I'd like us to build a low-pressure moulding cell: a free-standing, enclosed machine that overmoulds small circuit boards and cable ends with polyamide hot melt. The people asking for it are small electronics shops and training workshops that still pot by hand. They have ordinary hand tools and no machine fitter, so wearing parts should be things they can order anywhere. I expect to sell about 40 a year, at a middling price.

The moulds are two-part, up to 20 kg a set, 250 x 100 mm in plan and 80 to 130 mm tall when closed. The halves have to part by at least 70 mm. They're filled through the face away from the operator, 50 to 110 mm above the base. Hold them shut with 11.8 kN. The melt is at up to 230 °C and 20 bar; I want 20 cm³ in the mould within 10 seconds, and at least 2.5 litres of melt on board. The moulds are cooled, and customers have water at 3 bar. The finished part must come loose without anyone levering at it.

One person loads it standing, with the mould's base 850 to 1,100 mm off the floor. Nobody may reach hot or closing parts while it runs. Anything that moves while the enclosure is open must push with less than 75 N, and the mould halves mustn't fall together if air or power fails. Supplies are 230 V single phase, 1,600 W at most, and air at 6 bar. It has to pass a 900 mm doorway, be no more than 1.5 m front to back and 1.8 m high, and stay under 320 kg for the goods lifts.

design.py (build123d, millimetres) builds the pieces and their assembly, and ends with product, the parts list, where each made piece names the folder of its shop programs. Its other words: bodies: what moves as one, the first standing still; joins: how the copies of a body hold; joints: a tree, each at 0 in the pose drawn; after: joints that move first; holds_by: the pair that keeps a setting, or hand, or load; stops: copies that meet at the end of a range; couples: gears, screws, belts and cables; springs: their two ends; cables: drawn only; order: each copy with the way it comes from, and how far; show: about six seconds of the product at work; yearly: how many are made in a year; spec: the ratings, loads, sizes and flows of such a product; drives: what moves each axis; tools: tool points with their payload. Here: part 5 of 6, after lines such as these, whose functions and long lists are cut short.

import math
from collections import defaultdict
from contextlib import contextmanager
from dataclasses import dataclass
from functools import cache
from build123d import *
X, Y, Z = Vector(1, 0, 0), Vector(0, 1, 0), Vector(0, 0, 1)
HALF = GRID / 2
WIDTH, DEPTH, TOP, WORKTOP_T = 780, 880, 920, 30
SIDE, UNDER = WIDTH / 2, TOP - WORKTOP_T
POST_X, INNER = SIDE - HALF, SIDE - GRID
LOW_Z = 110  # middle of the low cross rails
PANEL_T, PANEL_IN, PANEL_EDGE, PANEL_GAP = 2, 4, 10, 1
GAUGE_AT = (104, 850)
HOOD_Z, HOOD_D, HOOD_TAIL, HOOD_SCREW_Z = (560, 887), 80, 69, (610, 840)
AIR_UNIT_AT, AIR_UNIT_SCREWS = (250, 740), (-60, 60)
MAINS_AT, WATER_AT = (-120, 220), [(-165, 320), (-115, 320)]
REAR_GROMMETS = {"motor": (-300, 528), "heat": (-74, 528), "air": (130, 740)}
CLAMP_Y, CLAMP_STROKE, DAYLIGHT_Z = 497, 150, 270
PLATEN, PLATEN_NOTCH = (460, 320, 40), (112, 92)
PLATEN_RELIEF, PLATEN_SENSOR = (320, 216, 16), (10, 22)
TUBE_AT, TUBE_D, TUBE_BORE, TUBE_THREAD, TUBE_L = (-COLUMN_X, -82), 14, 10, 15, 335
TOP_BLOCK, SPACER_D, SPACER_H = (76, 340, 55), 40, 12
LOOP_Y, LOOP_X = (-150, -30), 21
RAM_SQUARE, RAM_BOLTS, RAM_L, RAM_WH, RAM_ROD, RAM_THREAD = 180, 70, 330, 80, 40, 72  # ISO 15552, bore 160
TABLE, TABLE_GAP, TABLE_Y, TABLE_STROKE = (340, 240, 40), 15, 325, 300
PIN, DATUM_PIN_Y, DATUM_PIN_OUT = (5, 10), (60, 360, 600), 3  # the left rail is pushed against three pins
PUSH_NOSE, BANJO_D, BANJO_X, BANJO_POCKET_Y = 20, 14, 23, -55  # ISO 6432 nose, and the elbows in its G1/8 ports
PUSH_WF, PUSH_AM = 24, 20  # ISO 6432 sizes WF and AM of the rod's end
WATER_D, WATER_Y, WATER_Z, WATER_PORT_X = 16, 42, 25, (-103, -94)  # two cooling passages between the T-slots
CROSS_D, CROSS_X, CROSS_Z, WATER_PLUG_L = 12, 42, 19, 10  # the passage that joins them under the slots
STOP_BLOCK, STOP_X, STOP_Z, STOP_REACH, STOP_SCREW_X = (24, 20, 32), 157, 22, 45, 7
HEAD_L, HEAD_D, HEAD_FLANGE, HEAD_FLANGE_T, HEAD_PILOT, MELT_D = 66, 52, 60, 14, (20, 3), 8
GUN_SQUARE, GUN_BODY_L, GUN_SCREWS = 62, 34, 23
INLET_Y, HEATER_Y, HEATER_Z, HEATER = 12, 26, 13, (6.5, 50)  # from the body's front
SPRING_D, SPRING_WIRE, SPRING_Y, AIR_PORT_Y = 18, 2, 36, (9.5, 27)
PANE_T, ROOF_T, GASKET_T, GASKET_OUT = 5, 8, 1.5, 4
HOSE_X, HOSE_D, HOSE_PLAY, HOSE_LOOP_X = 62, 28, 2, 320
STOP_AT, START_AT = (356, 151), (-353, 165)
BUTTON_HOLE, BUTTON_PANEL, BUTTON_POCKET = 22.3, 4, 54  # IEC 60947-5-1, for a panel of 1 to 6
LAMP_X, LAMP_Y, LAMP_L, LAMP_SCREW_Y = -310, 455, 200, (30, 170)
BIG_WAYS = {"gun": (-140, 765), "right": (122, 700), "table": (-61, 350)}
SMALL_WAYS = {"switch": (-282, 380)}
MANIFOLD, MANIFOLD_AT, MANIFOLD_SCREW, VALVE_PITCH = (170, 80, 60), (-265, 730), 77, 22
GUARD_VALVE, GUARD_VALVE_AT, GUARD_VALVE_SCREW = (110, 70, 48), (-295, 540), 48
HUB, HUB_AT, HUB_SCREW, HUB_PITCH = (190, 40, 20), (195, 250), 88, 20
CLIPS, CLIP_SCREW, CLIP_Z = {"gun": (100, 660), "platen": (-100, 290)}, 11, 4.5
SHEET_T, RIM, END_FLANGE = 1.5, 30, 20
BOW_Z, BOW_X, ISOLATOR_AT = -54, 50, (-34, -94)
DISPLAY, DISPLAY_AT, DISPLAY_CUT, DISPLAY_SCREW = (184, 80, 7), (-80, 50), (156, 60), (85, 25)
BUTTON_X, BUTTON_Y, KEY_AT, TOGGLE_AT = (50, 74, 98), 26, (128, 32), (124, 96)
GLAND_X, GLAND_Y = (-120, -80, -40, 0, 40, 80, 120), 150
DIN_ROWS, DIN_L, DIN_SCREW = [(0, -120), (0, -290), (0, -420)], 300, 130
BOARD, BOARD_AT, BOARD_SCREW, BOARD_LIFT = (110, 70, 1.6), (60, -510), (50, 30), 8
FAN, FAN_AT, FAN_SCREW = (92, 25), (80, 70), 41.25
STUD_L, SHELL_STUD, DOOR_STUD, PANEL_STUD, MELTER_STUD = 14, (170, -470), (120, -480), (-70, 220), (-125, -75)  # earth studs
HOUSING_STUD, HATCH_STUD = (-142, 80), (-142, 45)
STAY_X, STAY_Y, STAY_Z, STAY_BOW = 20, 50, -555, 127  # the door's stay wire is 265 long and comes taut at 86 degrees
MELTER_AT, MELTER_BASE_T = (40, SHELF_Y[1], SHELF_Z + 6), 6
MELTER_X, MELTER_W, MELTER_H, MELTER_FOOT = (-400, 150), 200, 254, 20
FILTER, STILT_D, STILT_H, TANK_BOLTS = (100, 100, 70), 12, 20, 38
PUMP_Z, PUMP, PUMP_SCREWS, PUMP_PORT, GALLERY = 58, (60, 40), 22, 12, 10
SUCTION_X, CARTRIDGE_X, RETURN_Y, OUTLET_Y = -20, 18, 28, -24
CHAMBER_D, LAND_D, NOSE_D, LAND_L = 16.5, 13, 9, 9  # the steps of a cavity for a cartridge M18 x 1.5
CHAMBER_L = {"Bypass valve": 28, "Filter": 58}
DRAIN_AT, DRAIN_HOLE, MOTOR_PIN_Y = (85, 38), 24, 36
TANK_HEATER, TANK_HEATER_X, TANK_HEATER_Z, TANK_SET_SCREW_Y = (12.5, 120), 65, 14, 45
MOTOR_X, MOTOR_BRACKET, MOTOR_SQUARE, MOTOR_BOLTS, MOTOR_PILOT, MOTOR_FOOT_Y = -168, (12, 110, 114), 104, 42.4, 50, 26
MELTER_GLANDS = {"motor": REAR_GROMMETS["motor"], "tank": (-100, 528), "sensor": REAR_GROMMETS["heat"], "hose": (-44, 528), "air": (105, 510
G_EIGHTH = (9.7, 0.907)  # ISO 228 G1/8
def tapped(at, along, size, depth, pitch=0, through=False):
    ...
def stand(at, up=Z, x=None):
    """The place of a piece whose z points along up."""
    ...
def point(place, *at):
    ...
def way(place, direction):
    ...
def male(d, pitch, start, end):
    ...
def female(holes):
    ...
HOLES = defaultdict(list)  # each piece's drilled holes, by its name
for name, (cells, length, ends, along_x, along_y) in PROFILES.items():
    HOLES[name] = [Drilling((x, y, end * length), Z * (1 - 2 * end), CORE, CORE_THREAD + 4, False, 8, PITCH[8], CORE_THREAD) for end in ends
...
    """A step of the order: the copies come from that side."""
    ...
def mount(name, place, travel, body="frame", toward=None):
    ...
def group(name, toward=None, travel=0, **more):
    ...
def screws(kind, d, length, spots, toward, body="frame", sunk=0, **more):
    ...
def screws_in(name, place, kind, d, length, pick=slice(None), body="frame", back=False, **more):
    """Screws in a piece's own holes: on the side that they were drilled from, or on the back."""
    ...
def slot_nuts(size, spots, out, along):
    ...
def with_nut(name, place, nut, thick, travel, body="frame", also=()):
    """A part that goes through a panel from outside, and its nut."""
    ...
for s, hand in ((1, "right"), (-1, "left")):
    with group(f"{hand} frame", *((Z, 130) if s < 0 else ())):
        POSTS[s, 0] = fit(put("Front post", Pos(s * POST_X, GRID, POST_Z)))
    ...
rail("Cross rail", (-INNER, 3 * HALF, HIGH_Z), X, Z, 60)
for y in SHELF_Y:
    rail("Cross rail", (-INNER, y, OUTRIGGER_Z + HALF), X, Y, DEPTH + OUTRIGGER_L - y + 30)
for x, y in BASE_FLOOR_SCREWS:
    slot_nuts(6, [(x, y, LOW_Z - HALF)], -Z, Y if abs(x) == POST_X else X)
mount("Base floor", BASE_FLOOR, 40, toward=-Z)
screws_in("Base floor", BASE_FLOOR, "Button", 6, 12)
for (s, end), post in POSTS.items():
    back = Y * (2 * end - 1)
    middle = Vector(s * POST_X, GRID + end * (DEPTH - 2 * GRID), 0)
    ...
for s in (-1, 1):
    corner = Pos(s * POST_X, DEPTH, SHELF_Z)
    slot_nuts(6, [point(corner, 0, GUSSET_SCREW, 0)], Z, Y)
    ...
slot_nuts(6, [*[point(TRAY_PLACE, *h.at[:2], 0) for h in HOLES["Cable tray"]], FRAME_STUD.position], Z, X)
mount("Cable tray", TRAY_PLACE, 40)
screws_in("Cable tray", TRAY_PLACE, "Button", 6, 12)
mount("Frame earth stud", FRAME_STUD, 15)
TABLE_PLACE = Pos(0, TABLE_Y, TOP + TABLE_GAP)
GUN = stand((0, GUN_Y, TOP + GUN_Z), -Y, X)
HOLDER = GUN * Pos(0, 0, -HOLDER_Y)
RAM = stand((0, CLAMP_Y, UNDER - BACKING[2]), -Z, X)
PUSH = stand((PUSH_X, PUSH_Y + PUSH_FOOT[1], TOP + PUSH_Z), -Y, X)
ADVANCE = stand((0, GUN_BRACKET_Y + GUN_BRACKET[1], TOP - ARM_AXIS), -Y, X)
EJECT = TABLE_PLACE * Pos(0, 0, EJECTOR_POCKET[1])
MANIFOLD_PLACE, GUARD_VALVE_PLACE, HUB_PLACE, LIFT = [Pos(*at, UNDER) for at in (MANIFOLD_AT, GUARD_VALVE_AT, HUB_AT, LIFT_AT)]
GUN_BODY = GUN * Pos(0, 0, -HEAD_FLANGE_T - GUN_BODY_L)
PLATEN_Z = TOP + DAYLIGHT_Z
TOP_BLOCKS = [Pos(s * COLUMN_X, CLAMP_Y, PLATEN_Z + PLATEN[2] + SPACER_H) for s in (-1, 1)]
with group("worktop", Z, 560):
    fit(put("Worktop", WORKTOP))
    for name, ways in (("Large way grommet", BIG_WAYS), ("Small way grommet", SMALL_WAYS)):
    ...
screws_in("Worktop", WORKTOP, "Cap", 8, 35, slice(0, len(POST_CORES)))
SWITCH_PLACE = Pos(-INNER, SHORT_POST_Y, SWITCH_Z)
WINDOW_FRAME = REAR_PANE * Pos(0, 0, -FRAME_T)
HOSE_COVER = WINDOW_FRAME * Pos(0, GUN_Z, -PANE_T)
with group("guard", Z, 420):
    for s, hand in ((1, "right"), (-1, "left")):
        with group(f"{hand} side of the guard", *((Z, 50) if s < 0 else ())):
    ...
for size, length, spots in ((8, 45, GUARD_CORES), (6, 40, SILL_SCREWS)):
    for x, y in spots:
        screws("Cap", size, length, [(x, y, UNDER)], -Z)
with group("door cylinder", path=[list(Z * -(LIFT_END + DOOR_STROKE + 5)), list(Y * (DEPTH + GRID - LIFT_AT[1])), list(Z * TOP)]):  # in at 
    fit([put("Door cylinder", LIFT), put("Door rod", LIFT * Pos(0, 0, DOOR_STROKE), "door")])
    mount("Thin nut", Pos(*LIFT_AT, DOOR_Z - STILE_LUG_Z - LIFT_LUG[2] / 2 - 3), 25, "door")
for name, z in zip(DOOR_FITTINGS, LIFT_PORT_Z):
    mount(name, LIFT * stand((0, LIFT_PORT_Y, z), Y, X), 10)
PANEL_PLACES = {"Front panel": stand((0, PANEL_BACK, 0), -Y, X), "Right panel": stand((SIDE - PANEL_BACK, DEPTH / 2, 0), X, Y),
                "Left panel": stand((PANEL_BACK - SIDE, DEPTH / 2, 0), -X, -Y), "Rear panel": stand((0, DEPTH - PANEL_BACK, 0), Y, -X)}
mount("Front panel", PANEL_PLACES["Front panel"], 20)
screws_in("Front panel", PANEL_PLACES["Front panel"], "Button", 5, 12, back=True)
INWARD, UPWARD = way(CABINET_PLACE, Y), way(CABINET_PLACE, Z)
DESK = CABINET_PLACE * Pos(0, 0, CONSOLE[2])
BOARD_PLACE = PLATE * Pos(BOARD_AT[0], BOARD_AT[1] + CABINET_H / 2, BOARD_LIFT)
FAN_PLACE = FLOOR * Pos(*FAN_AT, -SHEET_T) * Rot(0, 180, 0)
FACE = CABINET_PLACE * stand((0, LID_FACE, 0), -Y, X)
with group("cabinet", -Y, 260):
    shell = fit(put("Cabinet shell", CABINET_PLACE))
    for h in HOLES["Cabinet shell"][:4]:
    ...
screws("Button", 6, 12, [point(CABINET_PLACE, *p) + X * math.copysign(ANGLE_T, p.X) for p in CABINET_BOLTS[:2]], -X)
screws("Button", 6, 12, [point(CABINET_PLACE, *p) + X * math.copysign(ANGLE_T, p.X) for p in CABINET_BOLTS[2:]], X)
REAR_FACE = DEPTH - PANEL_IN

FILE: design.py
AIR_UNIT = stand((AIR_UNIT_AT[0], REAR_FACE, AIR_UNIT_AT[1]), Y, -X)
for name in ("Right panel", "Left panel", "Rear panel"):
    place = PANEL_PLACES[name]
    with group(name.lower(), way(place, Z), 45):
        fit(put(name, place))
        if name == "Right panel":
            with_nut("Gauge", place * Pos(*HOLES[name][8].at[:2], PANEL_T), "Gauge nut", PANEL_T, 30)
        if name == "Rear panel":
            JOINS.append([mount("Aluminium earth stud", place * stand((-PANEL_STUD[0], PANEL_STUD[1], 0), -Z), 20), "Rear panel-1", "weld"])
            for x, z in REAR_GROMMETS.values():
                mount("Panel grommet", place * Pos(-x, z, 0), 10)
            for fitting, (x, z) in zip(("Mains inlet", "Water bulkhead", "Water bulkhead"), (MAINS_AT, *WATER_AT)):
                with_nut(fitting, place * Pos(-x, z, PANEL_T), "Gland nut", PANEL_T, 25)
            mount("Air unit", AIR_UNIT, 20)
            screws_in(name, place, "Button", 5, 12, slice(-2, None))
    screws_in(name, place, "Button", 5, 12, slice(0, 8), back=True)
HOOD_SPOTS = [Vector(x, DEPTH, z) for x in (-POST_X, POST_X) for z in HOOD_SCREW_Z]
slot_nuts(6, HOOD_SPOTS, Y, Z)
fit([put("Hood spacer", stand(at, Y)) for at in HOOD_SPOTS], Y, 15)
HOOD = stand((0, DEPTH + HOOD_D, HOOD_MID), -Y, X)

# Melter, and the hood in front of it
MELTER = Pos(*MELTER_AT)
MELTER_BASE = MELTER * Pos(0, 0, -MELTER_BASE_T)
BLOCK = MELTER * Pos(0, 0, STILT_H)
TANK_PLACE = BLOCK * Pos(0, 0, FILTER[2])
PUMP_PLACE = MELTER * stand((-FILTER[0] / 2, 0, PUMP_Z), -X, -Y)
MOTOR = MELTER * stand((MOTOR_X, 0, PUMP_Z), X, Y)
MOTOR_SHAFT_PLACE = MOTOR * Rot(0, 0, -90)
COUPLING_PLACE = MOTOR_SHAFT_PLACE * Pos(0, 0, MOTOR_SHAFT[1] + 2)
slot_nuts(6, [point(MELTER_BASE, x, y, 0) for x, y in SHELF_SCREWS], Z, X)
with group("melter", Z, 60):
    base = fit(put("Melter base", MELTER_BASE))
    JOINS.append([mount("Aluminium earth stud", MELTER * Pos(*MELTER_STUD, 0), 20), base, "weld"])
    fit([put("Tank stilt", MELTER * Pos(x, y, 0)) for x, y in TANK_SCREWS], Z, 20)
    with group("pump", Z, 30):
        fit(put("Filter block", BLOCK))
        fit([put("Gallery seal", PUMP_PLACE * Pos(0, s * PUMP_PORT, -0.75)) for s in (-1, 1)], -X, 10)
        with group("gear pump", -X, 20):
            fit([put("Gear pump", PUMP_PLACE), put("Pump shaft", PUMP_PLACE * Pos(0, 0, PUMP[1]) * Rot(0, 0, 90), "pump")])
            for s in (-1, 1):
                JOINS.append([mount("Pin", PUMP_PLACE * Pos(s * PUMP_SCREWS, 0, -PIN[1] / 2), 10, toward=X), "Gear pump-1", "press"])
        screws_in("Gear pump", PUMP_PLACE, "Cap", 6, 50, slice(0, 4))
        mount("Hose union", BLOCK * stand(OUTLET, X), 20)
        for name, at in CAVITIES.items():
            mount(name, BLOCK * stand(at, Y, X), CHAMBER_L[name] + 2 * LAND_L)
        fit([put("Tank seal", BLOCK * Pos(x, y, FILTER[2] - 0.75)) for x, y in TANK_PORTS], Z, 10)
    with group("tank", Z, 120):
        tank = fit(put("Tank", TANK_PLACE))
        mount("Drain cock", TANK_PLACE * stand((*DRAIN_AT, 0), -Z, X), 15)
        JOINS.append([mount("Rim gasket", TANK_PLACE, 10), tank, "glue"])  # silicone adhesive
        for name, h in zip(("Tank heater", "Tank heater", "Tank sensor", "Cut-out"), HOLES["Tank"][-4:]):
            mount(name, TANK_PLACE * stand(h.at, -h.along), h.depth + 5)
        screws("Set", 4, 8, [point(TANK_PLACE, s * TANK_HEATER_X, TANK_SET_SCREW_Y, TANK_HEATER_Z - TANK_HEATER[0] / 2 - 8) for s in (-1, 1)], -Z)
        JOINS.append([fit(put("Tank jacket", TANK_PLACE), in_place="wound"), tank, "glue"])  # wrapped round and taped with aluminium foil
    seats = [point(MELTER_BASE, x, y, 0) for x, y in TANK_SCREWS]
    fit([put("Spring washer M6", stand(at, -Z)) for at in seats], -Z, 6)
    screws("Cap", 6, 110, [at - Z * WASHERS["Spring washer M6"][2] for at in seats], -Z)  # 2.5 N m; the washers take up the block's growth with heat
    mount("Coupling", COUPLING_PLACE, 35, "pump", -X)
    bracket = MOTOR * Pos(0, -PUMP_Z, 0)
    with group("motor", -X, 40):
        fit([put("Gearmotor", MOTOR), put("Motor shaft", MOTOR_SHAFT_PLACE, "pump")])
        mount("Motor bracket", bracket, 50)
        shield = bracket * Pos(0, 0, MOTOR_BRACKET[0])
        mount("Motor shield", shield, 40)
        screws_in("Motor shield", shield, "Cap", 8, 25, slice(0, 4))
    screws_in("Melter base", MELTER_BASE, "Cap", 6, 16, slice(7, 9), back=True)
    for h in HOLES["Melter base"][-2:]:  # the bracket's screws are tightened once both pins are in
        JOINS.append([mount("Pin", MELTER_BASE * Pos(*h.at[:2], 1), 15, toward=-Z), base, "press"])
    screws("Set", 6, 10, [point(COUPLING_PLACE, 0, d / 2 + SHAFT_KEYS[d][1] + 10, s * COUPLING_SCREW) for s, d in ((-1, MOTOR_SHAFT[0]), (1, PUMP_SHAFT[0]))], Y, "pump", 10)
screws_in("Melter base", MELTER_BASE, "Cap", 6, 16, slice(0, 3))
with group("melter housing", Z, MELTER_H + 10):
    housing = fit(put("Melter housing", MELTER))
    front, back = [MELTER * stand((0, y, 0), -Y, X) for y in (SHEET_T - MELTER_W / 2, MELTER_W / 2)]
    JOINS.append([mount("Melter front", front, 20), housing, "weld"])  # TIG, stitched
    JOINS.append([mount("Aluminium earth stud", front * stand((*HOUSING_STUD, 0), -Z), 20), "Melter front-1", "weld"])
    with group("melter back", Y, 20):
        wall = fit(put("Melter back", back))
        JOINS += [[mount("Clinch nut M4", back * Pos(*h.at), 10), wall, "press"] for h in HOLES["Melter back"]]
    JOINS.append([wall, housing, "weld"])
    for h in HOLES["Melter front"]:
        with_nut("Gland", front * Pos(*h.at), "Gland nut", SHEET_T, 12)
    mount("Hose grommet", MELTER * stand((MELTER_X[1] - SHEET_T, OUTLET_Y, OUTLET_Z), X), 10)
    with group("melter hatch", Y, 30):
        hatch = fit(put("Melter hatch", back * Pos(0, 0, -SHEET_T)))
        JOINS.append([mount("Aluminium earth stud", back * Pos(*HATCH_STUD, 0), 20), hatch, "weld"])
    screws_in("Melter hatch", back * Pos(0, 0, -SHEET_T), "Button", 4, 6)
screws_in("Melter housing", MELTER, "Button", 4, 6, slice(0, 4), back=True)
with group("tank lid", Z, 30):
    place = MELTER * Pos(0, 0, MELTER_H)
    JOINS.append([fit(put("Tank lid", place)), housing, "rests"])
    for name in ("Tank stilt", "Lid felt"):
        mount(name, place * Pos(0, 0, SHEET_T), 30)
    top = place * Pos(0, 0, 2 * SHEET_T + STILT_H)
    mount("Lid cap", top * Rot(180, 0, 0), 30, toward=Z)
    mount("Lid knob", top, 20)
    screws_in("Tank lid", place, "Button", 6, 30)
fit(put("Rear hood", HOOD), path=[list(Y * 3), list(Z * (HOOD_Z[1] - HOOD_Z[0] + HOOD_TAIL))])
screws_in("Rear hood", HOOD, "Button", 6, 12)
mount("Hose cover", HOSE_COVER, 20, "hose cover", Y)
COVER_SEATS = [point(WINDOW_FRAME, x, z, -PANE_T) for x, z in HOSE_COVER_SCREWS]
fit([put("Washer M5", stand(at, Y)) for at in COVER_SEATS], Y, 6)

COVER_CLAMPS = screws("Button", 5, 20, [at + Y * WASHERS["Washer M5"][2] for at in COVER_SEATS], Y)


# ---------------------------------------------------------------- cables, tubes and the hose
CABLES = []


def cable(d, finish, *spots, bend=3.3):
    """Runs from spot to spot with round corners. A spot is a point on the frame, or (body, point)."""
    bodies, spots = zip(*[(s[0], Vector(s[1])) if isinstance(s[0], str) else ("frame", Vector(s)) for s in (tuple(s) for s in spots)])
    runs = [(b - a).normalized() for a, b in zip(spots, spots[1:])]
    through = [[bodies[0], spots[0], runs[0]]]
    for body, spot, a, b in zip(bodies[1:], spots[1:], runs, runs[1:]):
        reach = bend * d * math.tan(math.radians(a.get_angle(b)) / 2)
        through += [[body, spot - a * reach, a], [body, spot + b * reach, b]] if reach > 0.5 else [[body, spot, a]]
    through.append([bodies[-1], spots[-1], runs[-1]])
    kept = [p for p, before in zip(through, [None, *through]) if before is None or (p[1] - before[1]).length > 0.5]
    CABLES.append({"d": d, "finish": finish, "through": [[body, [round(v, 2) for v in at], [round(v, 4) for v in run]] for body, at, run in kept]})


def level(at, z):
    return Vector(at[0], at[1], z) if isinstance(at, tuple) else Vector(at.X, at.Y, z)


BLACK, GREY, YELLOW, PALE, BLUE = "black rubber", "grey plastic", "yellow plastic", "#d8d8dc plastic", "blue plastic"
EARTH = "green plastic"
HOT_CORD, HOT_CORE, HOT_SENSOR, HOT_EARTH = "black PTFE", "white PTFE", "grey PTFE", "green PTFE"  # leads at the gun and in the melter, for 260 C
LOOM_Z = LOW_Z + HALF + PANEL_T + 6  # cables run back in the tray, under the yoke


def front_of(name, u=0, v=0, copy=0):
    return point(PLACES[name][copy], u, v, DEVICES[name][5])


def stud(kind, copy):
    return point(PLACES[f"{kind} stud"][copy], 0, 0, STUD_L)


def link(a, b, d=3, finish=GREY, out=15):
    """A wire between two terminals that face the door."""
    near = min(a.dot(INWARD), b.dot(INWARD)) - out
    cable(d, finish, a, a + INWARD * (near - a.dot(INWARD)), b + INWARD * (near - b.dot(INWARD)), b)


def leave_cabinet(k, end=None):
    """From the terminal strip down through gland k."""
    x = -GLAND_X[k]
    inside = end or [point(CABINET_PLACE, x, GLAND_Y + 8, DIN_ROWS[2][1] - DEVICES["Terminal strip"][4] / 2), point(CABINET_PLACE, x, GLAND_Y + 8, -480), point(CABINET_PLACE, x, GLAND_Y, -540)]
    return [*inside, point(CABINET_PLACE, x, GLAND_Y, -CABINET_H - 79)]


def hub(k, z):
    port = point(HUB_PLACE, *HUB_PORTS[k])
    return level(port, z), port


def valve(name, side, z):
    port = point(MANIFOLD_PLACE, *VALVE_PORTS[name][side]) - Z * THROTTLE_L * ((name, side) in THROTTLED)
    return port, level(port, z)


def to_melter(k, grommet, u, gland):
    """Along the tray, out through the rear panel, and to the mouth of one of the melter's glands."""
    (x, z), (to_x, to_z) = REAR_GROMMETS[grommet], MELTER_GLANDS[gland]
    return [*leave_cabinet(k), (-GLAND_X[k], 700, LOOM_Z), (x + u, 800, LOOM_Z + 110), (x + u, 800, z), (x + u, DEPTH + 8, z), (to_x, DEPTH + 46, to_z)]


def clip(name):
    at = Vector(*CLIPS[name], UNDER - CLIP_Z)
    return at - X * 35, at + X * 35


# Inside the cabinet
STRIP = "Terminal strip"
SWITCH_BACK = point(FACE, *ISOLATOR_AT, -SHEET_T - 45)
for u, end in ((-10, front_of(STRIP, -120)), (10, front_of("Breaker", 0, 25))):
    start, near = SWITCH_BACK + X * u, (SWITCH_BACK + INWARD * 25).dot(INWARD)
    cable(6, BLACK, ("cabinet door", start), ("cabinet door", start + INWARD * 25), ("cabinet door", start + INWARD * 25 + X * (170 - u)), point(CABINET_PLACE, 165 + u / 2, 125, -215), point(CABINET_PLACE, 155, 42, -335 + u), end + INWARD * (near - end.dot(INWARD)), end)
link(front_of("Breaker", -8, -25), front_of("Power supply", 0, -38), 4, BLACK)
link(front_of("Breaker", 8, -25), front_of("Contactor", -10, 25), 4, BLACK)
link(front_of("Contactor", 10, 25), front_of("Inverter", -20, 48), 4, BLACK)
link(front_of("Inverter", 0, -48), front_of(STRIP, 120), 4, BLACK)
link(front_of("Inverter", 20, 48), front_of("Controller", 45, -34), out=22)
for k in range(3):
    link(front_of("Breaker", 8 * k - 8, -10), front_of("Heater relay", 0, 34, k), 3, BLACK, 15 + 4 * k)
    link(front_of("Heater relay", 0, -34, k), front_of(STRIP, 30 * k - 30), 3, BLACK)
    link(front_of("Controller", 15 * k - 10, -34), front_of("Heater relay", 0, 15, k), 2, BLUE)
link(front_of("Power supply", -15, 38), front_of("Controller", -45, 34), 3, BLUE)
link(front_of("Power supply", 15, 38), front_of("Safety relay", 0, 34), 3, BLUE)
link(front_of("Controller", 45, 0), front_of("Temperature module", -20, 0))
link(front_of("Temperature module", 10, -34), front_of(STRIP, -60), 4, out=45)
link(front_of("Safety relay", 0, -20), front_of("Contactor", 0, 0), 2, BLUE)
link(front_of("Safety relay", 0, 0), front_of(STRIP, 60), 3, BLUE, 30)
link(front_of("Controller", -45, -34), front_of(STRIP, -90), 4, out=30)
BOARD_PLUGS = {"supply": (-32, 28), "outputs": (8, 28), "guarded": (37, 28), "valves": (0, -28)}
TERMINAL_H = 10
link(front_of("Safety relay", 0, -34), point(BOARD_PLACE, *BOARD_PLUGS["supply"], BOARD[2] + TERMINAL_H), 3, BLUE, 20)
link(front_of("Safety relay", 0, 20), front_of("Safety relay", 0, 20, 1), 2, BLUE)
link(front_of("Safety relay", 0, 0, 1), front_of(STRIP, 80), 3, BLUE, 30)
link(front_of("Safety relay", 0, -34, 1), point(BOARD_PLACE, *BOARD_PLUGS["guarded"], BOARD[2] + TERMINAL_H), 3, BLUE, 25)
link(front_of("Controller", -28, -34), point(BOARD_PLACE, *BOARD_PLUGS["outputs"], BOARD[2] + TERMINAL_H), 4, out=40)
link(front_of(STRIP, 105, -10), stud("Steel earth", 0), 3, EARTH)
cable(3, EARTH, stud("Steel earth", 0), stud("Steel earth", 0) - INWARD * 60, point(CABINET_PLACE, 160, 90, -565), point(CABINET_PLACE, 135, 45, -560), ("cabinet door", stud("Steel earth", 1) + INWARD * 30), ("cabinet door", stud("Steel earth", 1)))
cable(2, "stainless steel", stud("Stay", 0), stud("Stay", 0) + UPWARD * 10, point(CABINET_PLACE, STAY_BOW, STAY_Y, -575), point(CABINET_PLACE, STAY_BOW, 20, -570), ("cabinet door", stud("Stay", 1) + INWARD * 20), ("cabinet door", stud("Stay", 1)))  # the door's stay, a bare wire rope
port = point(FAN_PLACE, 0, FAN[0] / 2 - 2, FAN[1])
cable(4, BLACK, port, port + UPWARD * 30, front_of(STRIP, -105, -10) - INWARD * 30, front_of(STRIP, -105, -10))
for k, at in enumerate([DISPLAY_AT, *[(x, BUTTON_Y) for x in BUTTON_X], KEY_AT, TOGGLE_AT]):
    for u, finish in ((-2, GREY), (2, BLUE)):
        start, end = point(DESK, at[0] + u, at[1], -32), front_of("Controller", 10 * k - 25 + u, 22)
        if k == 5:
            cable(2, finish, start, start - UPWARD * 12, point(CABINET_PLACE, at[0] + u, 50, -43), point(CABINET_PLACE, 60 + u, 50, -98), end - INWARD * 40, end)
        else:
            cable(2, finish, start, start - UPWARD * 67, end - INWARD * 25, end)

# From the cabinet through the base
cable(9, BLACK, *leave_cabinet(6), (MAINS_AT[0], 640, LOOM_Z), (MAINS_AT[0], 740, MAINS_AT[1]), (MAINS_AT[0], REAR_FACE - 20, MAINS_AT[1]))
port = Vector(MAINS_AT[0] + 5, REAR_FACE - 20, MAINS_AT[1])
cable(3, EARTH, port, port - Y * 15, stud("Aluminium earth", 0) - Y * 20, stud("Aluminium earth", 0))
cable(3, EARTH, stud("Aluminium earth", 0), stud("Aluminium earth", 0) - Y * 20, stud("Aluminium earth", 0) + Vector(-20, -20, -35), stud("Frame earth", 0) + Z * 30, stud("Frame earth", 0))
cable(8, BLACK, *to_melter(5, "motor", 0, "motor"), point(MOTOR, -MOTOR_BOX[1], -MOTOR_BOX[0], MOTOR_BOX[2]))
TANK_ENDS = [point(TANK_PLACE, *h.at) for h in HOLES["Tank"][-4:]]
CUT_OUT_END, SENSOR_END = TANK_ENDS[3] - X * 14, TANK_ENDS[2] - X * 14
x, z = MELTER_GLANDS["tank"]
cable(6, HOT_CORD, *to_melter(4, "heat", -8, "tank"), (x, 992, z), (x - 5, CUT_OUT_END.Y, CUT_OUT_END.Z), CUT_OUT_END)
for k, end in enumerate(TANK_ENDS[:2]):
    for v in (-3, 3):
        lane = Vector(CUT_OUT_END.X - 14 - 6 * k, end.Y + 14 + 6 * k, end.Z + 16)
        cable(2.5, HOT_CORE, *[p + Z * v for p in (CUT_OUT_END, CUT_OUT_END - X * (14 + 6 * k), Vector(lane.X, SENSOR_END.Y, lane.Z), level(lane, end.Z), Vector(end.X, lane.Y, end.Z), end)])
cable(2.5, HOT_EARTH, CUT_OUT_END, CUT_OUT_END - X * 20, stud("Aluminium earth", 1) + Vector(-6, 0, 25), stud("Aluminium earth", 1))
base_stud, housing_stud, hatch_stud = [stud("Aluminium earth", k) for k in (1, 2, 3)]
cable(2.5, HOT_EARTH, base_stud, base_stud + Z * 12, level(housing_stud + Vector(12, 20, 0), base_stud.Z + 34), housing_stud + Y * 20, housing_stud)
cable(2.5, HOT_EARTH, base_stud, base_stud + Z * 10, base_stud + Vector(-17, 30, 10), level(hatch_stud - Y * 50, base_stud.Z + 10), hatch_stud - Y * 20, hatch_stud)
x, z = MELTER_GLANDS["sensor"]
cable(5, HOT_SENSOR, *to_melter(3, "heat", 0, "sensor"), (x, 995, z), (SENSOR_END.X - 22, 1025, SENSOR_END.Z - 14), SENSOR_END - X * 22, SENSOR_END)
UNION_END = point(BLOCK, *OUTLET) + X * 50
x, z = MELTER_GLANDS["hose"]
cable(6, HOT_CORD, *to_melter(2, "heat", 8, "hose"), (x, 998, z), (UNION_END.X - 12, 985, UNION_END.Z), UNION_END + Vector(-12, -13, 0))
VALVE_PLUG = point(BOARD_PLACE, *BOARD_PLUGS["valves"], BOARD[2] + TERMINAL_H)
MANIFOLD_BACK = point(MANIFOLD_PLACE, 0, MANIFOLD[1] / 2, -24)

cable(6, GREY, *leave_cabinet(1, [VALVE_PLUG, VALVE_PLUG - INWARD * 24, point(CABINET_PLACE, -GLAND_X[1], GLAND_Y, -570)]), (80, 830, LOOM_Z), (-320, 830, 400), level(MANIFOLD_BACK + Vector(-40, 60, 0), MANIFOLD_BACK.Z), MANIFOLD_BACK - X * 40)
HUB_END = point(HUB_PLACE, -HUB[0] / 2, 0, -HUB[2] / 2)
cable(9, GREY, *leave_cabinet(0), (100, 230, LOOM_Z), (50, 280, LOOM_Z + 60), (50, 280, 780), level(HUB_END - X * 50, HUB_END.Z), HUB_END)

# Sensors and buttons to the hub: its front row takes what comes from the front and the left, its rear row the rest
GUN_WAY, RIGHT_WAY, TABLE_WAY, SWITCH_WAY = [Vector(*at, TOP) for at in (*BIG_WAYS.values(), *SMALL_WAYS.values())]
CONTACTS_Z = TOP - BUTTON_PANEL - CONTACT_BLOCK[2]
cable(4, YELLOW, (*STOP_AT, CONTACTS_Z), (*STOP_AT, 835), *hub(7, 835))
cable(4, GREY, (*START_AT, CONTACTS_Z), (*START_AT, 835), *hub(0, 835))
port = point(SWITCH_PLACE, *SWITCH_PORT)
cable(5, YELLOW, port, level(SWITCH_WAY, port.Z), level(SWITCH_WAY, 825), (SWITCH_WAY.X, 290, 825), *hub(1, 825))
port = point(GUARD_VALVE_PLACE, -20, -GUARD_VALVE[1] / 2, -24)
cable(5, YELLOW, port, port - Y * 40, (port.X, 420, 795), (port.X, 240, 795), *hub(2, 795))
port = Vector(STOP_X, STOPS[2][1] + 25, TOP + STOP_Z)
cable(4, GREY, port, port + Y * 25, (RIGHT_WAY.X + 6, port.Y + 25, port.Z + 4), RIGHT_WAY + Vector(6, 6, 1), level(RIGHT_WAY + Vector(6, 6, 0), 815), (165, 600, 815), *hub(10, 815))
port, down = point(PUSH, *PUSH_SWITCH), RIGHT_WAY + Vector(4, -7, 0)
cable(3, GREY, port, (port.X, 655, port.Z), level(down, port.Z), level(down, 825), (145, 600, 825), *hub(9, 825))
for k, at in enumerate(COMPACT_SWITCHES):
    port = point(ADVANCE, *at)
    cable(3, GREY, port, port + X * 20, level(port + X * 60, 780), (183 - 8 * k, 700, 780), (183 - 8 * k, 330, 780), *hub(13 - k, 780))
port = point(GUN, *SENSOR_AT) - Z * 12
cable(6, HOT_CORD, ("gun", port), ("gun", port - Z * 10), ("slide", level(port, 760)), (50, 690, 680), *clip("gun"), (140, 650, 800), (140, 400, 800), *hub(11, 800))
port = Vector(LAMP_X, LAMP_Y + LAMP_L + LAMP_PLUG_L, TOP + LAMP_Z)
cable(4, GREY, port, level((LAMP_X, 772), port.Z - 8), level(GUN_WAY + Vector(-10, 4, 0), port.Z - 2), level(GUN_WAY + Vector(-10, 4, 0), 740), (-150, 290, 740), *hub(4, 770))
for k, out in zip((8, 5), (0, CLAMP_STROKE)):
    port = point(RAM, *RAM_SWITCH[:2], RAM_SWITCH[2] + out)
    cable(4, GREY, port, port - Y * 100, *hub(k, port.Z))
port = point(LIFT, -9, 0, -50)
cable(4, GREY, port, port - X * 30, *hub(14, port.Z - 8))
port, tube_top = Vector(PLATEN_SENSOR[0], CLAMP_Y + PLATEN_SENSOR[1], PLATEN_Z + PLATEN_WEB + 12), Vector(TUBE_AT[0], CLAMP_Y + TUBE_AT[1], PLATEN_Z + PLATEN[2] + 9)
over_platen = [port, port + Z * 76, port + Vector(-16, 32, 76), port + Vector(-26, 52, 18), port + Vector(-75, 55, -8), port + Vector(-150, 40, 14), tube_top + Vector(60, 12, 0), tube_top, level(tube_top, 690 + CLAMP_STROKE)]
cable(5, BLACK, *[("clamp", p) for p in over_platen], level(tube_top, 620), (-135, 320, 620), *clip("platen"), (-50, 280, 785), *hub(3, 785), bend=3.05)
AIR_X, AIR_Z = REAR_GROMMETS["air"]
port = point(AIR_UNIT, *AIR_PLUG)
cable(5, GREY, port, port + Z * 22, (AIR_X, port.Y, port.Z + 22), (AIR_X, port.Y, AIR_Z + 9), (AIR_X, 830, AIR_Z + 9), (260, 780, 800), (260, 300, 800), *hub(15, 800))


def rolling_loop(fixed_x, moving_x, turn_y, z):
    """A tube that comes up through the worktop, lies back along it, and turns forward to the table."""
    up = Vector(fixed_x, TABLE_WAY.Y - 10, TOP + 5.5)
    return [up, (fixed_x, TABLE_WAY.Y + 60, TOP + 4), (fixed_x, turn_y, TOP + 4), (moving_x, turn_y, z)]


# Air; the tubes at the gun and in the melter are PTFE
port = point(AIR_UNIT, AIR_UNIT_HALF, 0, AIR_UNIT_AXIS + 8)
cable(10, BLUE, port, (AIR_X, port.Y, AIR_Z), (AIR_X, 815, AIR_Z), (-225, 815, AIR_Z), (-225, 815, MANIFOLD_BACK.Z), MANIFOLD_BACK + X * 40)
for u, v in ((2 * VALVE_PITCH, 20), (-2 * VALVE_PITCH, -14)):  # from the manifold's free part to the guard valve, and back to its guarded part
    start, end = point(MANIFOLD_PLACE, u, -MANIFOLD[1] / 2, -24), point(GUARD_VALVE_PLACE, v, GUARD_VALVE[1] / 2, -24)
    cable(10, BLUE, start, start - Y * 20, end + Y * 20, end)
for side, at in enumerate(RAM_PORTS):
    port = point(RAM, *at)
    cable(10, BLUE, *valve("clamp", side, 760 - 60 * side), (-300 + 20 * side, CLAMP_Y, port.Z - 12 * (1 - side)), port - X * 50, port)
tee, check = [PLACES[name][0] for name in DOOR_FITTINGS]
for side, place in enumerate((tee, check)):
    port = point(place, *FITTING_FEED)
    cable(4, BLUE, *valve("door", side, 672), (port.X + 25, 675 + 10 * side, 672), (port.X + 25, 400, port.Z), port + X * 25, port)
cable(4, BLUE, point(tee, *FITTING_TOP), point(tee, *FITTING_TOP) + Y * 20, point(check, *FITTING_TOP) + Y * 20, point(check, *FITTING_TOP))  # the check valve's pilot
for side, (at, run) in enumerate(zip(PUSH_PORTS, (1, -1))):
    port, down = point(PUSH, *at), RIGHT_WAY + Vector(-4, -6 * run, 0)
    cable(4, BLUE, *valve("table", side, 770), level(down, 770), level(down, port.Z + 2), port + Y * run * (190 if run > 0 else 50), port)
for side, at in enumerate(COMPACT_PORTS):
    port = point(ADVANCE, *at)
    cable(6, BLUE, *valve("gun", side, 782), level(port, 782), port)
port, lane, cross = point(EJECT, *EJECTOR_PORT), WATER_PORT_X[1] + 9, Vector(0, TABLE_Y - 105, TOP + TABLE_GAP - 2.5)
loop = rolling_loop(TABLE_WAY.X - 6, lane - 11, 493, TOP + 7)
cable(4, BLUE, *valve("ejector", 0, 750), (-250, 310, 750), level(loop[0], 750), *loop, *[("table", p) for p in ((lane - 11, TABLE_Y + 110, TOP + 7), (lane, TABLE_Y + 70, TOP + 7), cross + X * lane, cross + X * port.X, port - Y * 20, port)])
port = point(GUARD_VALVE_PLACE, 0, -GUARD_VALVE[1] / 2, -24)
cable(4, BLUE, port, port - Y * 40, (port.X, 420, 810), (port.X, 225, 810), (300, 225, 810), (300, *GAUGE_AT), (SIDE - PANEL_IN - 26, *GAUGE_AT))  # the gauge reads the guard valve's inlet
start, (x, z), port = point(AIR_UNIT, *MELT_AIR), MELTER_GLANDS["air"], point(BLOCK, *CAVITIES["Bypass valve"]) + Vector(0, 16, -CROWN[0] / 2)
cable(6, PALE, start, start - Z * 50, (x, start.Y, 570), (x, start.Y, z), (x, port.Y, z), level(port, z), port)
knees = []
for side, (name, y) in enumerate(zip(AIR_ELBOWS, AIR_PORT_Y)):
    rise, arm = AIR_ELBOWS[name]
    port, down = point(HOLDER, -sum(length for _, length in arm), GUN_SQUARE / 2 + rise, -y), GUN_WAY + Vector(-3, 16 * side - 8, 0)
    knees.append(port - X * (100 + 10 * side))
    cable(6, PALE, ("gun", port), ("gun", port - X * 25), ("gun", knees[-1]), level(down, TOP + 20), level(down, 690), *valve("needle", side, 690)[::-1], bend=6)
tied = [knee + Vector(26, 0, -14) for knee in knees]
cable(4, BLACK, *[("gun", p) for p in (tied[0] - Y * 6, tied[1] + Y * 6)])  # a tie holds the two together

# Cooling water: in at the rear, through the table, on through the couplings of the upper mould half, and out. Slack under the worktop lets the couplings reach the platen.
inlet, outlet = [[(x, REAR_FACE - 20, z), (x, 790, z)] for x, z in WATER_AT]
to_table = []
for k, at in enumerate(WATER_PORTS):
    port = point(TABLE_PLACE, *at) + Vector(0, WATER_ELBOW[1][0][1], -WATER_ELBOW[0])
    loop = rolling_loop(TABLE_WAY.X + 7 - 6.5 * k, -109 + 6.5 * k, 506 - 6.5 * k, port.Z)
    to_table.append([level(loop[0], 700 + 20 * k), *loop, *[("table", p) for p in ((-109 + 6.5 * k, TABLE_Y + 110, port.Z), (port.X, TABLE_Y + 70, port.Z), port)]])
cable(6, PALE, *inlet, (inlet[1][0], 790, 660), (-130, 360, 660), *to_table[0])
for at, side, rest in zip(PARKED, (1, -1), ([(-120, 700, 640), (-120, 375, 640), *to_table[1]], outlet[::-1])):
    port, out = point(HOLDER, *(at + PARK_AXIS * sum(length for _, length in WATER_COUPLING))), way(HOLDER, PARK_AXIS)
    down = GUN_WAY + Vector(6, 5 * side, 0)
    slack = [level(down, 400), level(down + X * 110, 400), level(down + X * 110, 600)] if side > 0 else [level(down, 380), level(down + X * 130, 380), level(down + X * 130, 620), level(down + Vector(40, 20, 0), 620)]
    cable(6, PALE, ("gun", port), ("gun", port + out * 16), level(down, TOP), *slack, *rest)
    cable(9, BLACK, ("gun", port), ("gun", port + out * 12))  # the sleeve that keeps the tube from kinking
for place in TOP_BLOCKS:  # jumper hoses for a mould with several water circuits, stowed in plain sockets
    for y in LOOP_Y:
        ends = [point(place, s * LOOP_X, y, TOP_BLOCK[2]) for s in (-1, 1)]
        cable(6, BLACK, *[("clamp", p) for p in (ends[0] - Z * 15, ends[0] + Z * LOOP_X, ends[1] + Z * LOOP_X, ends[1] - Z * 15)], bend=LOOP_X / 6)

port = point(GUN, HOSE_X, 0, -HEAD_FLANGE_T - INLET_Y - sum(length for _, length in HOSE_ELBOW))
cable(HOSE_D, BLACK, ("gun", port), ("gun", port + Y * 150), (HOSE_X + 20, UNION_END.Y, port.Z), (HOSE_LOOP_X, UNION_END.Y, 780), (HOSE_LOOP_X, UNION_END.Y, UNION_END.Z), UNION_END)
cord = PLACES["Cord elbow"][0]
start = point(cord, CORD_ELBOW[1][0][1], 0, CORD_ELBOW[0])
cable(6, HOT_CORD, *[("gun", p) for p in (start, (HOSE_X, start.Y, start.Z), port + Vector(0, -10, -12.5))])
mouth, cut_out = point(cord, 0, 0, -6), point(PLACES["Cut-out"][0], 0, 0, 10)
for s, place in zip((-1, 1), PLACES["Gun heater"]):
    start = point(place, 0, 0, 0)
    cable(1.5, HOT_CORE, *[("gun", p) for p in (start - Y, start + Vector(-10, -1, 0), cut_out + Vector(0, 5, 5 * s))])
    cable(1.5, HOT_CORE, *[("gun", p) for p in (start + Y, start + Vector(-16, 1, 0), level(start + Vector(-17, -2.5, 0), mouth.Z + 6) if s > 0 else mouth + Vector(-2, 2, 3), mouth + Y)])
cable(1.5, HOT_CORE, ("gun", cut_out - Z * 7), ("gun", mouth))
start = point(GUN_BODY, *GUN_EARTH) - X * 2.2
cable(1.5, HOT_EARTH, *[("gun", p) for p in (start, start - X * 7, mouth - Y)])


# ---------------------------------------------------------------- the pieces
PROFILE, PLATE_AL, SHEET = "aluminium 6063-T6", "aluminium 6061-T6", "aluminium 5052-H32"
ANODISED, BLACK_ANODISED, CHARCOAL, RED, TINTED = "#dcdcda anodised aluminium", "#242426 anodised aluminium", "#3c4042 paint", "#c23a50 paint", "#7c7490 clear"
STEEL, STAINLESS, ZINC, RUBBER = "steel", "stainless steel", "zinc steel", "black rubber"
MADE = {  # name: (material, finish)
    "Front post": (PROFILE, ANODISED),
    "Rear post": (PROFILE, ANODISED),
    "Cross rail": (PROFILE, ANODISED),
    "Side rail": (PROFILE, ANODISED),
    "Outrigger": (PROFILE, ANODISED),
    "Guard front post": (PROFILE, ANODISED),
    "Guard rear post": (PROFILE, ANODISED),
    "Guard short post": (PROFILE, ANODISED),
    "Guard bar": (PROFILE, ANODISED),
    "Guard sill": (PROFILE, ANODISED),
    "Guard side rail": (PROFILE, ANODISED),
    "Guard front rail": (PROFILE, ANODISED),
    "Cabinet angle": (PROFILE, ANODISED),
    "Door stile": (PROFILE, ANODISED),
    "Foot plate": ("mild steel S235", "blackened steel"),
    "Front panel": (SHEET, CHARCOAL),
    "Left panel": (SHEET, CHARCOAL),
    "Right panel": (SHEET, CHARCOAL),
    "Rear panel": (SHEET, CHARCOAL),
    "Rear hood": (SHEET, CHARCOAL),
    "Panel lug": (PLATE_AL, ANODISED),
    "Worktop": (PLATE_AL, ANODISED),
    "Backing plate": (PLATE_AL, ANODISED),
    "Front gauge": (PLATE_AL, ANODISED),
    "Mould stop": (PLATE_AL, ANODISED),
    "Cylinder foot": (PLATE_AL, ANODISED),
    "Rod block": (PLATE_AL, ANODISED),
    "Gun arm": (PLATE_AL, ANODISED),
    "Gun bracket": (PLATE_AL, ANODISED),
    "Bridge": (PLATE_AL, ANODISED),
    "Gun body": (PLATE_AL, ANODISED),
    "Gun holder": (PLATE_AL, ANODISED),
    "Door lug": (PLATE_AL, ANODISED),
    "Hinge block": (PLATE_AL, ANODISED),
    "Filter block": (PLATE_AL, ANODISED),
    "Motor bracket": (PLATE_AL, ANODISED),
    "Yoke": ("structural steel S355", "blackened steel"),
    "Column": ("hardened shaft steel", "chrome"),
    "Sleeve": ("stainless steel 303", STAINLESS),
    "Column bush": ("phosphor bronze", "bronze"),
    "Column spacer": ("steel C45", "blackened steel"),
    "Platen": ("aluminium 6061-T6", "#4a4442 anodised aluminium"),
    "Top block": (PLATE_AL, "#6c6c70 anodised aluminium"),
    "Table": ("aluminium 7075-T6", "#55565a anodised aluminium"),
    "Tube guide": ("stainless steel 303", STAINLESS),
    "Cable tube": ("stainless steel 304", STAINLESS),
    "Pad": ("steel C45", "blackened steel"),
    "Handle bar": (PLATE_AL, BLACK_ANODISED),
    "Handle post": (PLATE_AL, BLACK_ANODISED),
    "Stop block": (PLATE_AL, BLACK_ANODISED),
    "Gun slide": (PLATE_AL, ANODISED),
    "Handle plate": (SHEET, ANODISED),
    "Stand rod": ("stainless steel 303", STAINLESS),
    "Height screw": ("stainless steel 303", STAINLESS),
    "Gun head": ("brass C360", "brass"),
    "Nozzle": ("brass C360", "nickel"),
    "Needle": ("stainless steel 420", STAINLESS),
    "Backup ring": ("PTFE", "white plastic"),
    "Packing nut": ("brass C360", "brass"),
    "Cylinder plug": ("brass C360", "brass"),
    "Piston": ("brass C360", "brass"),
    "Heat shield": ("stainless steel 304", STAINLESS),
    "Needle spring": ("stainless steel 304", STAINLESS),
    "Parking bracket": ("stainless steel 304", STAINLESS),
    "Door flag": ("stainless steel 304", STAINLESS),
    "Right brace": ("stainless steel 304", STAINLESS),
    "Left brace": ("stainless steel 304", STAINLESS),
    "Tank lid": ("stainless steel 304", STAINLESS),
    "Front pane": ("PC", TINTED),
    "Side pane": ("PC", TINTED),
    "Rear pane": ("PC", "clear"),
    "Roof pane": ("PC", TINTED),
    "Door pane": ("PC", TINTED),
    "Side blank": (SHEET, "white paint"),
    "Side cover": (SHEET, RED),
    "Cabinet shell": ("steel DC01", "#1c1d1f paint"),
    "Cabinet top": ("steel DC01", "#1c1d1f paint"),
    "Cabinet floor": ("steel DC01", "#1c1d1f paint"),
    "Console plate": (SHEET, RED),
    "Cabinet door": ("steel DC01", RED),
    "Backplate": ("galvanised steel DX51D", "zinc steel"),
    "Valve board": ("FR4", "green plastic"),
    "Melter base": (SHEET, "aluminium"),
    "Tank stilt": ("stainless steel 303", STAINLESS),
    "Tank": ("aluminium A356", "aluminium"),
    "Melter housing": (SHEET, CHARCOAL),
    "Melter front": (SHEET, CHARCOAL),
    "Melter back": (SHEET, CHARCOAL),
    "Melter hatch": (SHEET, CHARCOAL),
    "Cable tray": (SHEET, "aluminium"),
    "Base floor": (SHEET, "aluminium"),
    "Shield spacer": ("stainless steel 303", STAINLESS),
    "Terminal cover": (PLATE_AL, ANODISED),
    "Window frame": ("PC", "clear"),
    "Hose cover": ("PC", "clear"),
    "Motor shield": ("stainless steel 304", STAINLESS),
    "Lid cap": ("stainless steel 304", STAINLESS),
    "Rod bush": ("brass C360", "brass"),
}


def stem(d, pitch, length):
    return [male(d, pitch, (0, 0, 0), (0, 0, -length))]


def bore(d, pitch, length):
    return female([tapped((0, 0, 0), Z, d, length, pitch)])


def unit(what, finish, grams, threads=()):
    return {"bought": what, "finish": finish, "grams": grams, "threads": list(threads)}


RAM_NAME, STOP_NAME = "air cylinder ISO 15552 160 x 150 with throttled pilot check valves and two position switches", "emergency stop button 22 mm, 24 V, two channels"
BOUGHT = {
    "Slot nut M3": unit("hammer nut, slot 8, M3", ZINC, 4),
    "Slot nut M4": unit("hammer nut, slot 8, M4", ZINC, 4),
    "Slot nut M6": unit("hammer nut, slot 8, M6", ZINC, 4),
    "Panel block": unit("panel clip for slot 8 with M5 nut", "grey plastic", 9),
    "Levelling foot": unit("levelling foot 60 x M12", "black plastic", 120, [male(12, 1.75, (0, 0, 33), (0, 0, 75))]),
    "Foot nut": {"bought": "ISO4035 M12"},
    "Gusset": unit("die-cast angle bracket 70 x 70 for slot 8", "aluminium", 130),
    "Post cap": unit("end cap 80 x 80 for slot-8 profile", "black plastic", 28),
    "Hood spacer": unit("hexagon spacer M6 x 78, male and female", ZINC, 85, stem(6, 1, 10)),
    "Side gasket": {**unit("EPDM glazing channel for slot 8, side pane", RUBBER, 130), "material": "rubber EPDM"},
    "Rear gasket": {**unit("EPDM glazing channel for slot 8, rear pane", RUBBER, 170), "material": "rubber EPDM"},
    "Large way grommet": {**unit("rubber sleeve grommet 36 x 30", "light grey rubber", 12), "material": "rubber EPDM"},
    "Small way grommet": {**unit("rubber sleeve grommet 14 x 30", "light grey rubber", 4), "material": "rubber EPDM"},
    "Cable clip": unit("P-clip for cable 5 to 6, M4", "black plastic", 2),
    "Panel grommet": {**unit("rubber grommet 32 for 2 mm sheet", RUBBER, 4), "material": "rubber EPDM"},
    "Hose grommet": {**unit("silicone grommet 36 for 1.5 mm sheet", RUBBER, 4), "material": "silicone"},
    "Wiper": {**unit("NBR wiper ring 30 x 38 x 4", RUBBER, 3), "material": "rubber NBR"},
    "Clamp cylinder": unit(RAM_NAME, "aluminium", 10500),
    "Clamp rod": unit(RAM_NAME, "chrome", 4800, [male(36, 2, (0, 0, RAM_L + RAM_WH), (0, 0, RAM_L + RAM_WH + RAM_THREAD))]),
    "Rod nut": unit("piston rod nut M36 x 2", ZINC, 230, bore(36, 2, 18)),
    "Table rail": unit("linear ball guide size 15 x 640, two carriages", STEEL, 930),
    "Table carriage": unit("linear ball guide size 15 x 640, two carriages", "blackened steel", 180),
    "Slide rail": unit("miniature ball guide size 15 x 160, two carriages", STEEL, 170),
    "Slide carriage": unit("miniature ball guide size 15 x 160, two carriages", STEEL, 60),
    "Door rail": unit("miniature ball guide size 15 x 640, two carriages", STEEL, 680),
    "Door carriage": unit("miniature ball guide size 15 x 640, two carriages", STEEL, 60),
    "Table cylinder": unit("air cylinder ISO 6432 20 x 310 with elbows and position switch", STAINLESS, 320, [male(22, 1.5, (0, 0, 0), (0, 0, PUSH_NOSE))]),
    "Cylinder nut": unit("slotted round nut M22 x 1.5", STEEL, 11, bore(22, 1.5, 6)),
    "Table rod": unit("air cylinder ISO 6432 20 x 310 with elbows and position switch", STAINLESS, 160, [male(8, 1.25, (0, 0, PUSH_TIP - PUSH_AM), (0, 0, PUSH_TIP))]),
    "Table rod nut": {"bought": "ISO4035 M8"},
    "Door cylinder": unit("air cylinder ISO 6432 16 x 270, long rod, with position switch", STAINLESS, 150, [male(16, 1.5, (0, 0, 0), (0, 0, 17))]),
    "Door rod": unit("air cylinder ISO 6432 16 x 270, long rod, with position switch", STAINLESS, 100, [male(6, 1, (0, 0, LIFT_END - 22), (0, 0, LIFT_END))]),
    "Door tee": unit("push-in tee M5 for tube 4", "black plastic", 8, stem(5, 0.8, 3.5)),
    "Door check valve": unit("pilot-operated check valve M5 for tube 4, opens from 1.5 bar", "black plastic", 21, stem(5, 0.8, 3.5)),
    "Gun cylinder": unit("compact air cylinder ISO 21287 32 x 50, long rod, with two position switches", "aluminium", 330),
    "Gun rod": unit("compact air cylinder ISO 21287 32 x 50, long rod, with two position switches", STAINLESS, 100),
    "Ejector cylinder": unit("short-stroke air cylinder 32 x 10, spring return", "aluminium", 120),
    "Ejector rod": unit("short-stroke air cylinder 32 x 10, spring return", STAINLESS, 50),
    "Dowel": {"bought": "ISO2338 8x28"},
    "Pin": {"bought": "ISO2338 5x10"},
    "Pad shim": unit("laminated shim washer 6.6 x 20 x 0.5, peels by 0.025", STAINLESS, 1),
    "Water plug M14": unit("sealing plug DIN 906 M14 x 1.5", "brass", 9, stem(14, 1.5, WATER_PLUG_L)),
    "Water plug M18": unit("sealing plug DIN 906 M18 x 1.5", "brass", 16, stem(18, 1.5, WATER_PLUG_L)),
    "Water elbow": unit("push-in swivel elbow M7 for tube 6, for water", "nickel", 9, stem(7, 1, 5)),
    "T-nut": unit("T-slot nut DIN 508, slot 6, M5", "blackened steel", 4),
    "Buffer": unit("buffer 18 with M6 stud", "white plastic", 6, stem(6, 1, 10)),
    "Shock absorber": unit("shock absorber M12 x 1, stroke 10, with stop collar and rubber cap 16", STEEL, 42, [male(12, 1, (0, 0, -STOP_BLOCK[1] / 2), (0, 0, 37))]),
    "Table switch": unit("inductive switch M12 x 1, 24 V, range 4 mm on all metals", STEEL, 30, [male(12, 1, (0, 0, -25), (0, 0, 50))]),
    "Stop nut": unit("lock nut M12 x 1", STEEL, 4, bore(12, 1, 4)),
    "Piston seal": {**unit("FKM O-ring 21 x 2", RUBBER, 0.4), "material": "rubber FKM"},
    "Plug seal": {**unit("FKM O-ring 24 x 2", RUBBER, 0.5), "material": "rubber FKM"},
    "Needle seal": {**unit("FKM O-ring 4 x 1.5", RUBBER, 0.05), "material": "rubber FKM"},
    "Melt seal": {**unit("FFKM O-ring 3.5 x 3, for 300 C", RUBBER, 0.25), "material": "rubber FKM"},  # the rings that melt wets are of the perfluorinated grade
    "Gallery seal": {**unit("FFKM O-ring 12 x 2, for 300 C", RUBBER, 0.25), "material": "rubber FKM"},
    "Tank seal": {**unit("FFKM O-ring 16 x 2, for 300 C", RUBBER, 0.3), "material": "rubber FKM"},
    "Spring washer": unit("conical spring washer DIN 6796 for M5, stainless, drawn flat", STAINLESS, 0.7),
    "Spring washer M6": unit("conical spring washer DIN 6796 for M6, stainless, drawn flat", STAINLESS, 1.4),
    "Cord elbow": unit("angled brass cable gland M12 x 1.5 with PTFE insert, for 250 C", "nickel", 24, stem(12, 1.5, 6)),
    "Gun heater": unit("cartridge heater 6.5 x 50, 230 V 125 W", STAINLESS, 9),
    "Gun sensor": unit("Pt100 screw-in sensor M6", STAINLESS, 8, stem(6, 1, 8)),
    "Platen sensor": unit("Pt100 screw-in sensor M6, platen", "blackened steel", 8, stem(6, 1, 8)),
    "Hose elbow": unit("hot-melt hose elbow M12 x 1.5 to 9/16-18, with its FFKM seal and the plug of the heated hose 230 V 160 W", STEEL, 110, stem(12, 1.5, 9)),
    "Opening throttle": unit("elbow M5, short, with throttle and quick coupling for tube 6, FKM seals, for 150 C", "brass", 60, stem(5, 0.8, 5)),
    "Closing throttle": unit("elbow M5, tall, with throttle and quick coupling for tube 6, FKM seals, for 150 C", "brass", 60, stem(5, 0.8, 5)),
    "Water coupling": unit("quick coupling for tube 6 on its M6 parking nipple", "brass", 40, stem(6, 1, 7)),
    "Thin nut": {"bought": "ISO4035 M6"},
    "Locking screw": unit("clamping screw M6 x 14 with brass tip and phenolic knob", "black plastic", 8, [male(6, 1, (0, 0, 0), (0, 0, 14))]),
    "Valve manifold": unit("valve manifold with two pressure zones, six solenoid valves 24 V 1.5 W, two regulator plates", "aluminium", 1300),
    "Speed control": unit("one-way throttle G1/8 with lock nut, meters the exhaust", "nickel", 22, stem(*G_EIGHTH, 5.5)),
    "Guard valve": unit("two-channel monitored safety exhaust valve G1/4, 24 V 2 x 1.5 W, category 4, with silencer", "aluminium", 950),
    "Sensor hub": unit("junction box with sixteen cable grips, 24 V", "black plastic", 150),
    "Air unit": unit("air service unit G1/4: lockable valve, filter-regulator, dump valve 24 V, pressure switch and branch regulator", "grey plastic", 1300),
    "Gauge": unit("panel pressure gauge 30, 10 bar", "white plastic", 40, stem(22, 1.5, 14)),
    "Gauge nut": unit("ring nut M22 x 1.5", STEEL, 9, bore(22, 1.5, 5)),
    "Lamp": unit("LED tube lamp 24 V 4 W with plug", "chrome", 220),
    "Lamp plug": unit("LED tube lamp 24 V 4 W with plug", "black plastic", 35),
    "Start button": unit("start button head 22 mm, for a holder with contact blocks", "black plastic", 18, stem(22, 1.5, BUTTON_STEM)),
    "Contact block": unit("holder with two contact blocks 24 V 6 A, for a button of 22", "grey plastic", 35),
    "Stop legend": unit("emergency stop legend disc 60", "yellow plastic", 3),
    "Stop button": unit(STOP_NAME, "black plastic", 18, stem(22, 1.5, BUTTON_STEM)),
    "Stop collar": unit(STOP_NAME, "yellow plastic", 4),
    "Stop mushroom": unit(STOP_NAME, "#e0452c plastic", 9),
    "Door switch": unit("coded magnetic safety switch 24 V, two channels", "#f0c010 plastic", 120),
    "Switch head": unit("coded magnetic safety switch 24 V, two channels", "aluminium", 25),
    "Door magnet": unit("coded magnet 12 x 4 with M4 stud, for the safety switch", STEEL, 5, stem(4, 0.7, 6)),
    "Magnet nut": {"bought": "ISO4032 M4"},
    "Clinch nut M4": {"bought": "CLINCH M4"},
    "Clinch nut M6": {"bought": "CLINCH M6"},
    "Plate standoff": {"bought": "STANDOFF M6x16"},
    "Board standoff": {"bought": "STANDOFF M3x8"},
    "Door bumper": {**unit("self-adhesive rubber bumper 10 x 5", RUBBER, 1), "material": "rubber EPDM"},
    "Gland": {"bought": "GLAND M16"},
    "Gland nut": unit("lock nut M16 x 1.5", "brass", 5, bore(16, 1.5, 4)),
    "Mains inlet": unit("mains inlet 230 V 16 A with earth, M16 stem", "blue plastic", 50, stem(16, 1.5, 14)),

    "Water bulkhead": unit("bulkhead union M16 x 1.5 for tube 6", "brass", 40, stem(16, 1.5, 14)),
    "Fan": unit("fan 92 x 25, 24 V 3 W", "black plastic", 95),
    "Steel earth stud": unit("steel earth stud M6 to weld on, with lock washer, ring lug and nut", ZINC, 8),
    "Aluminium earth stud": unit("aluminium earth stud M6 to weld on, with lock washer, ring lug and nut", "aluminium", 3),
    "Frame earth stud": unit("earth stud M6 for slot profile, with toothed washer, ring lug and nut", ZINC, 10, stem(6, 1, 9)),
    "Stay stud": unit("steel stud M6 to weld on, with eye and lock nut for a wire", ZINC, 8),
    "Washer M3": {"bought": "ISO7089 M3"},
    "Washer M4": {"bought": "ISO7089 M4"},
    "Washer M5": {"bought": "ISO7089 M5"},
    "Washer M6": {"bought": "ISO7089 M6"},
    "Washer M8": {"bought": "ISO7089 M8"},
    "Top-hat rail": unit("top-hat rail EN 60715 35 x 7.5 x 300", ZINC, 100),
    "Display": unit("text display with membrane keypad 24 V 3 W", "#dcdcd0 plastic", 250),
    "Screen": unit("text display with membrane keypad 24 V 3 W", "#16241e plastic", 3),
    "Green button": unit("push button 16 mm, 24 V, green", "black plastic", 12, stem(16, 1, 14)),
    "Green lens": unit("push button 16 mm, 24 V, green", "#3cae6c plastic", 1),
    "Red button": unit("push button 16 mm, 24 V, red", "black plastic", 12, stem(16, 1, 14)),
    "Red lens": unit("push button 16 mm, 24 V, red", "#d85a3a plastic", 1),
    "Blue button": unit("push button 16 mm, 24 V, blue", "black plastic", 12, stem(16, 1, 14)),
    "Blue lens": unit("push button 16 mm, 24 V, blue", "#22368c plastic", 1),
    "Key switch": unit("key switch 16 mm, 24 V, with two keys", "black plastic", 25, stem(16, 1, 14)),
    "Keys": unit("key switch 16 mm, 24 V, with two keys", "nickel", 16),
    "Toggle": unit("guarded toggle switch 16 mm, 24 V", "chrome", 45, stem(16, 1, 14)),
    "Ring nut": unit("ring nut M16 x 1", "black plastic", 1, bore(16, 1, 4)),
    "Bow handle": unit("bow handle 100, counterbored for M6", "#3a3634 plastic", 45),
    "Isolator knob": unit("door isolator 230 V 16 A, two poles", "black plastic", 20, stem(22, 1.5, 12)),
    "Isolator": unit("door isolator 230 V 16 A, two poles", "grey plastic", 110),
    "Latch housing": unit("quarter-turn latch 20 with friction detent", "#2e2a28 plastic", 25, stem(20, 1.5, 16)),
    "Latch insert": unit("quarter-turn latch 20 with friction detent", "blackened steel", 25),
    "Latch cam": unit("steel cam 30 with ramps, for a square of 8", ZINC, 12),
    "Latch nut": unit("ring nut M20 x 1.5", ZINC, 6, bore(20, 1.5, 5)),
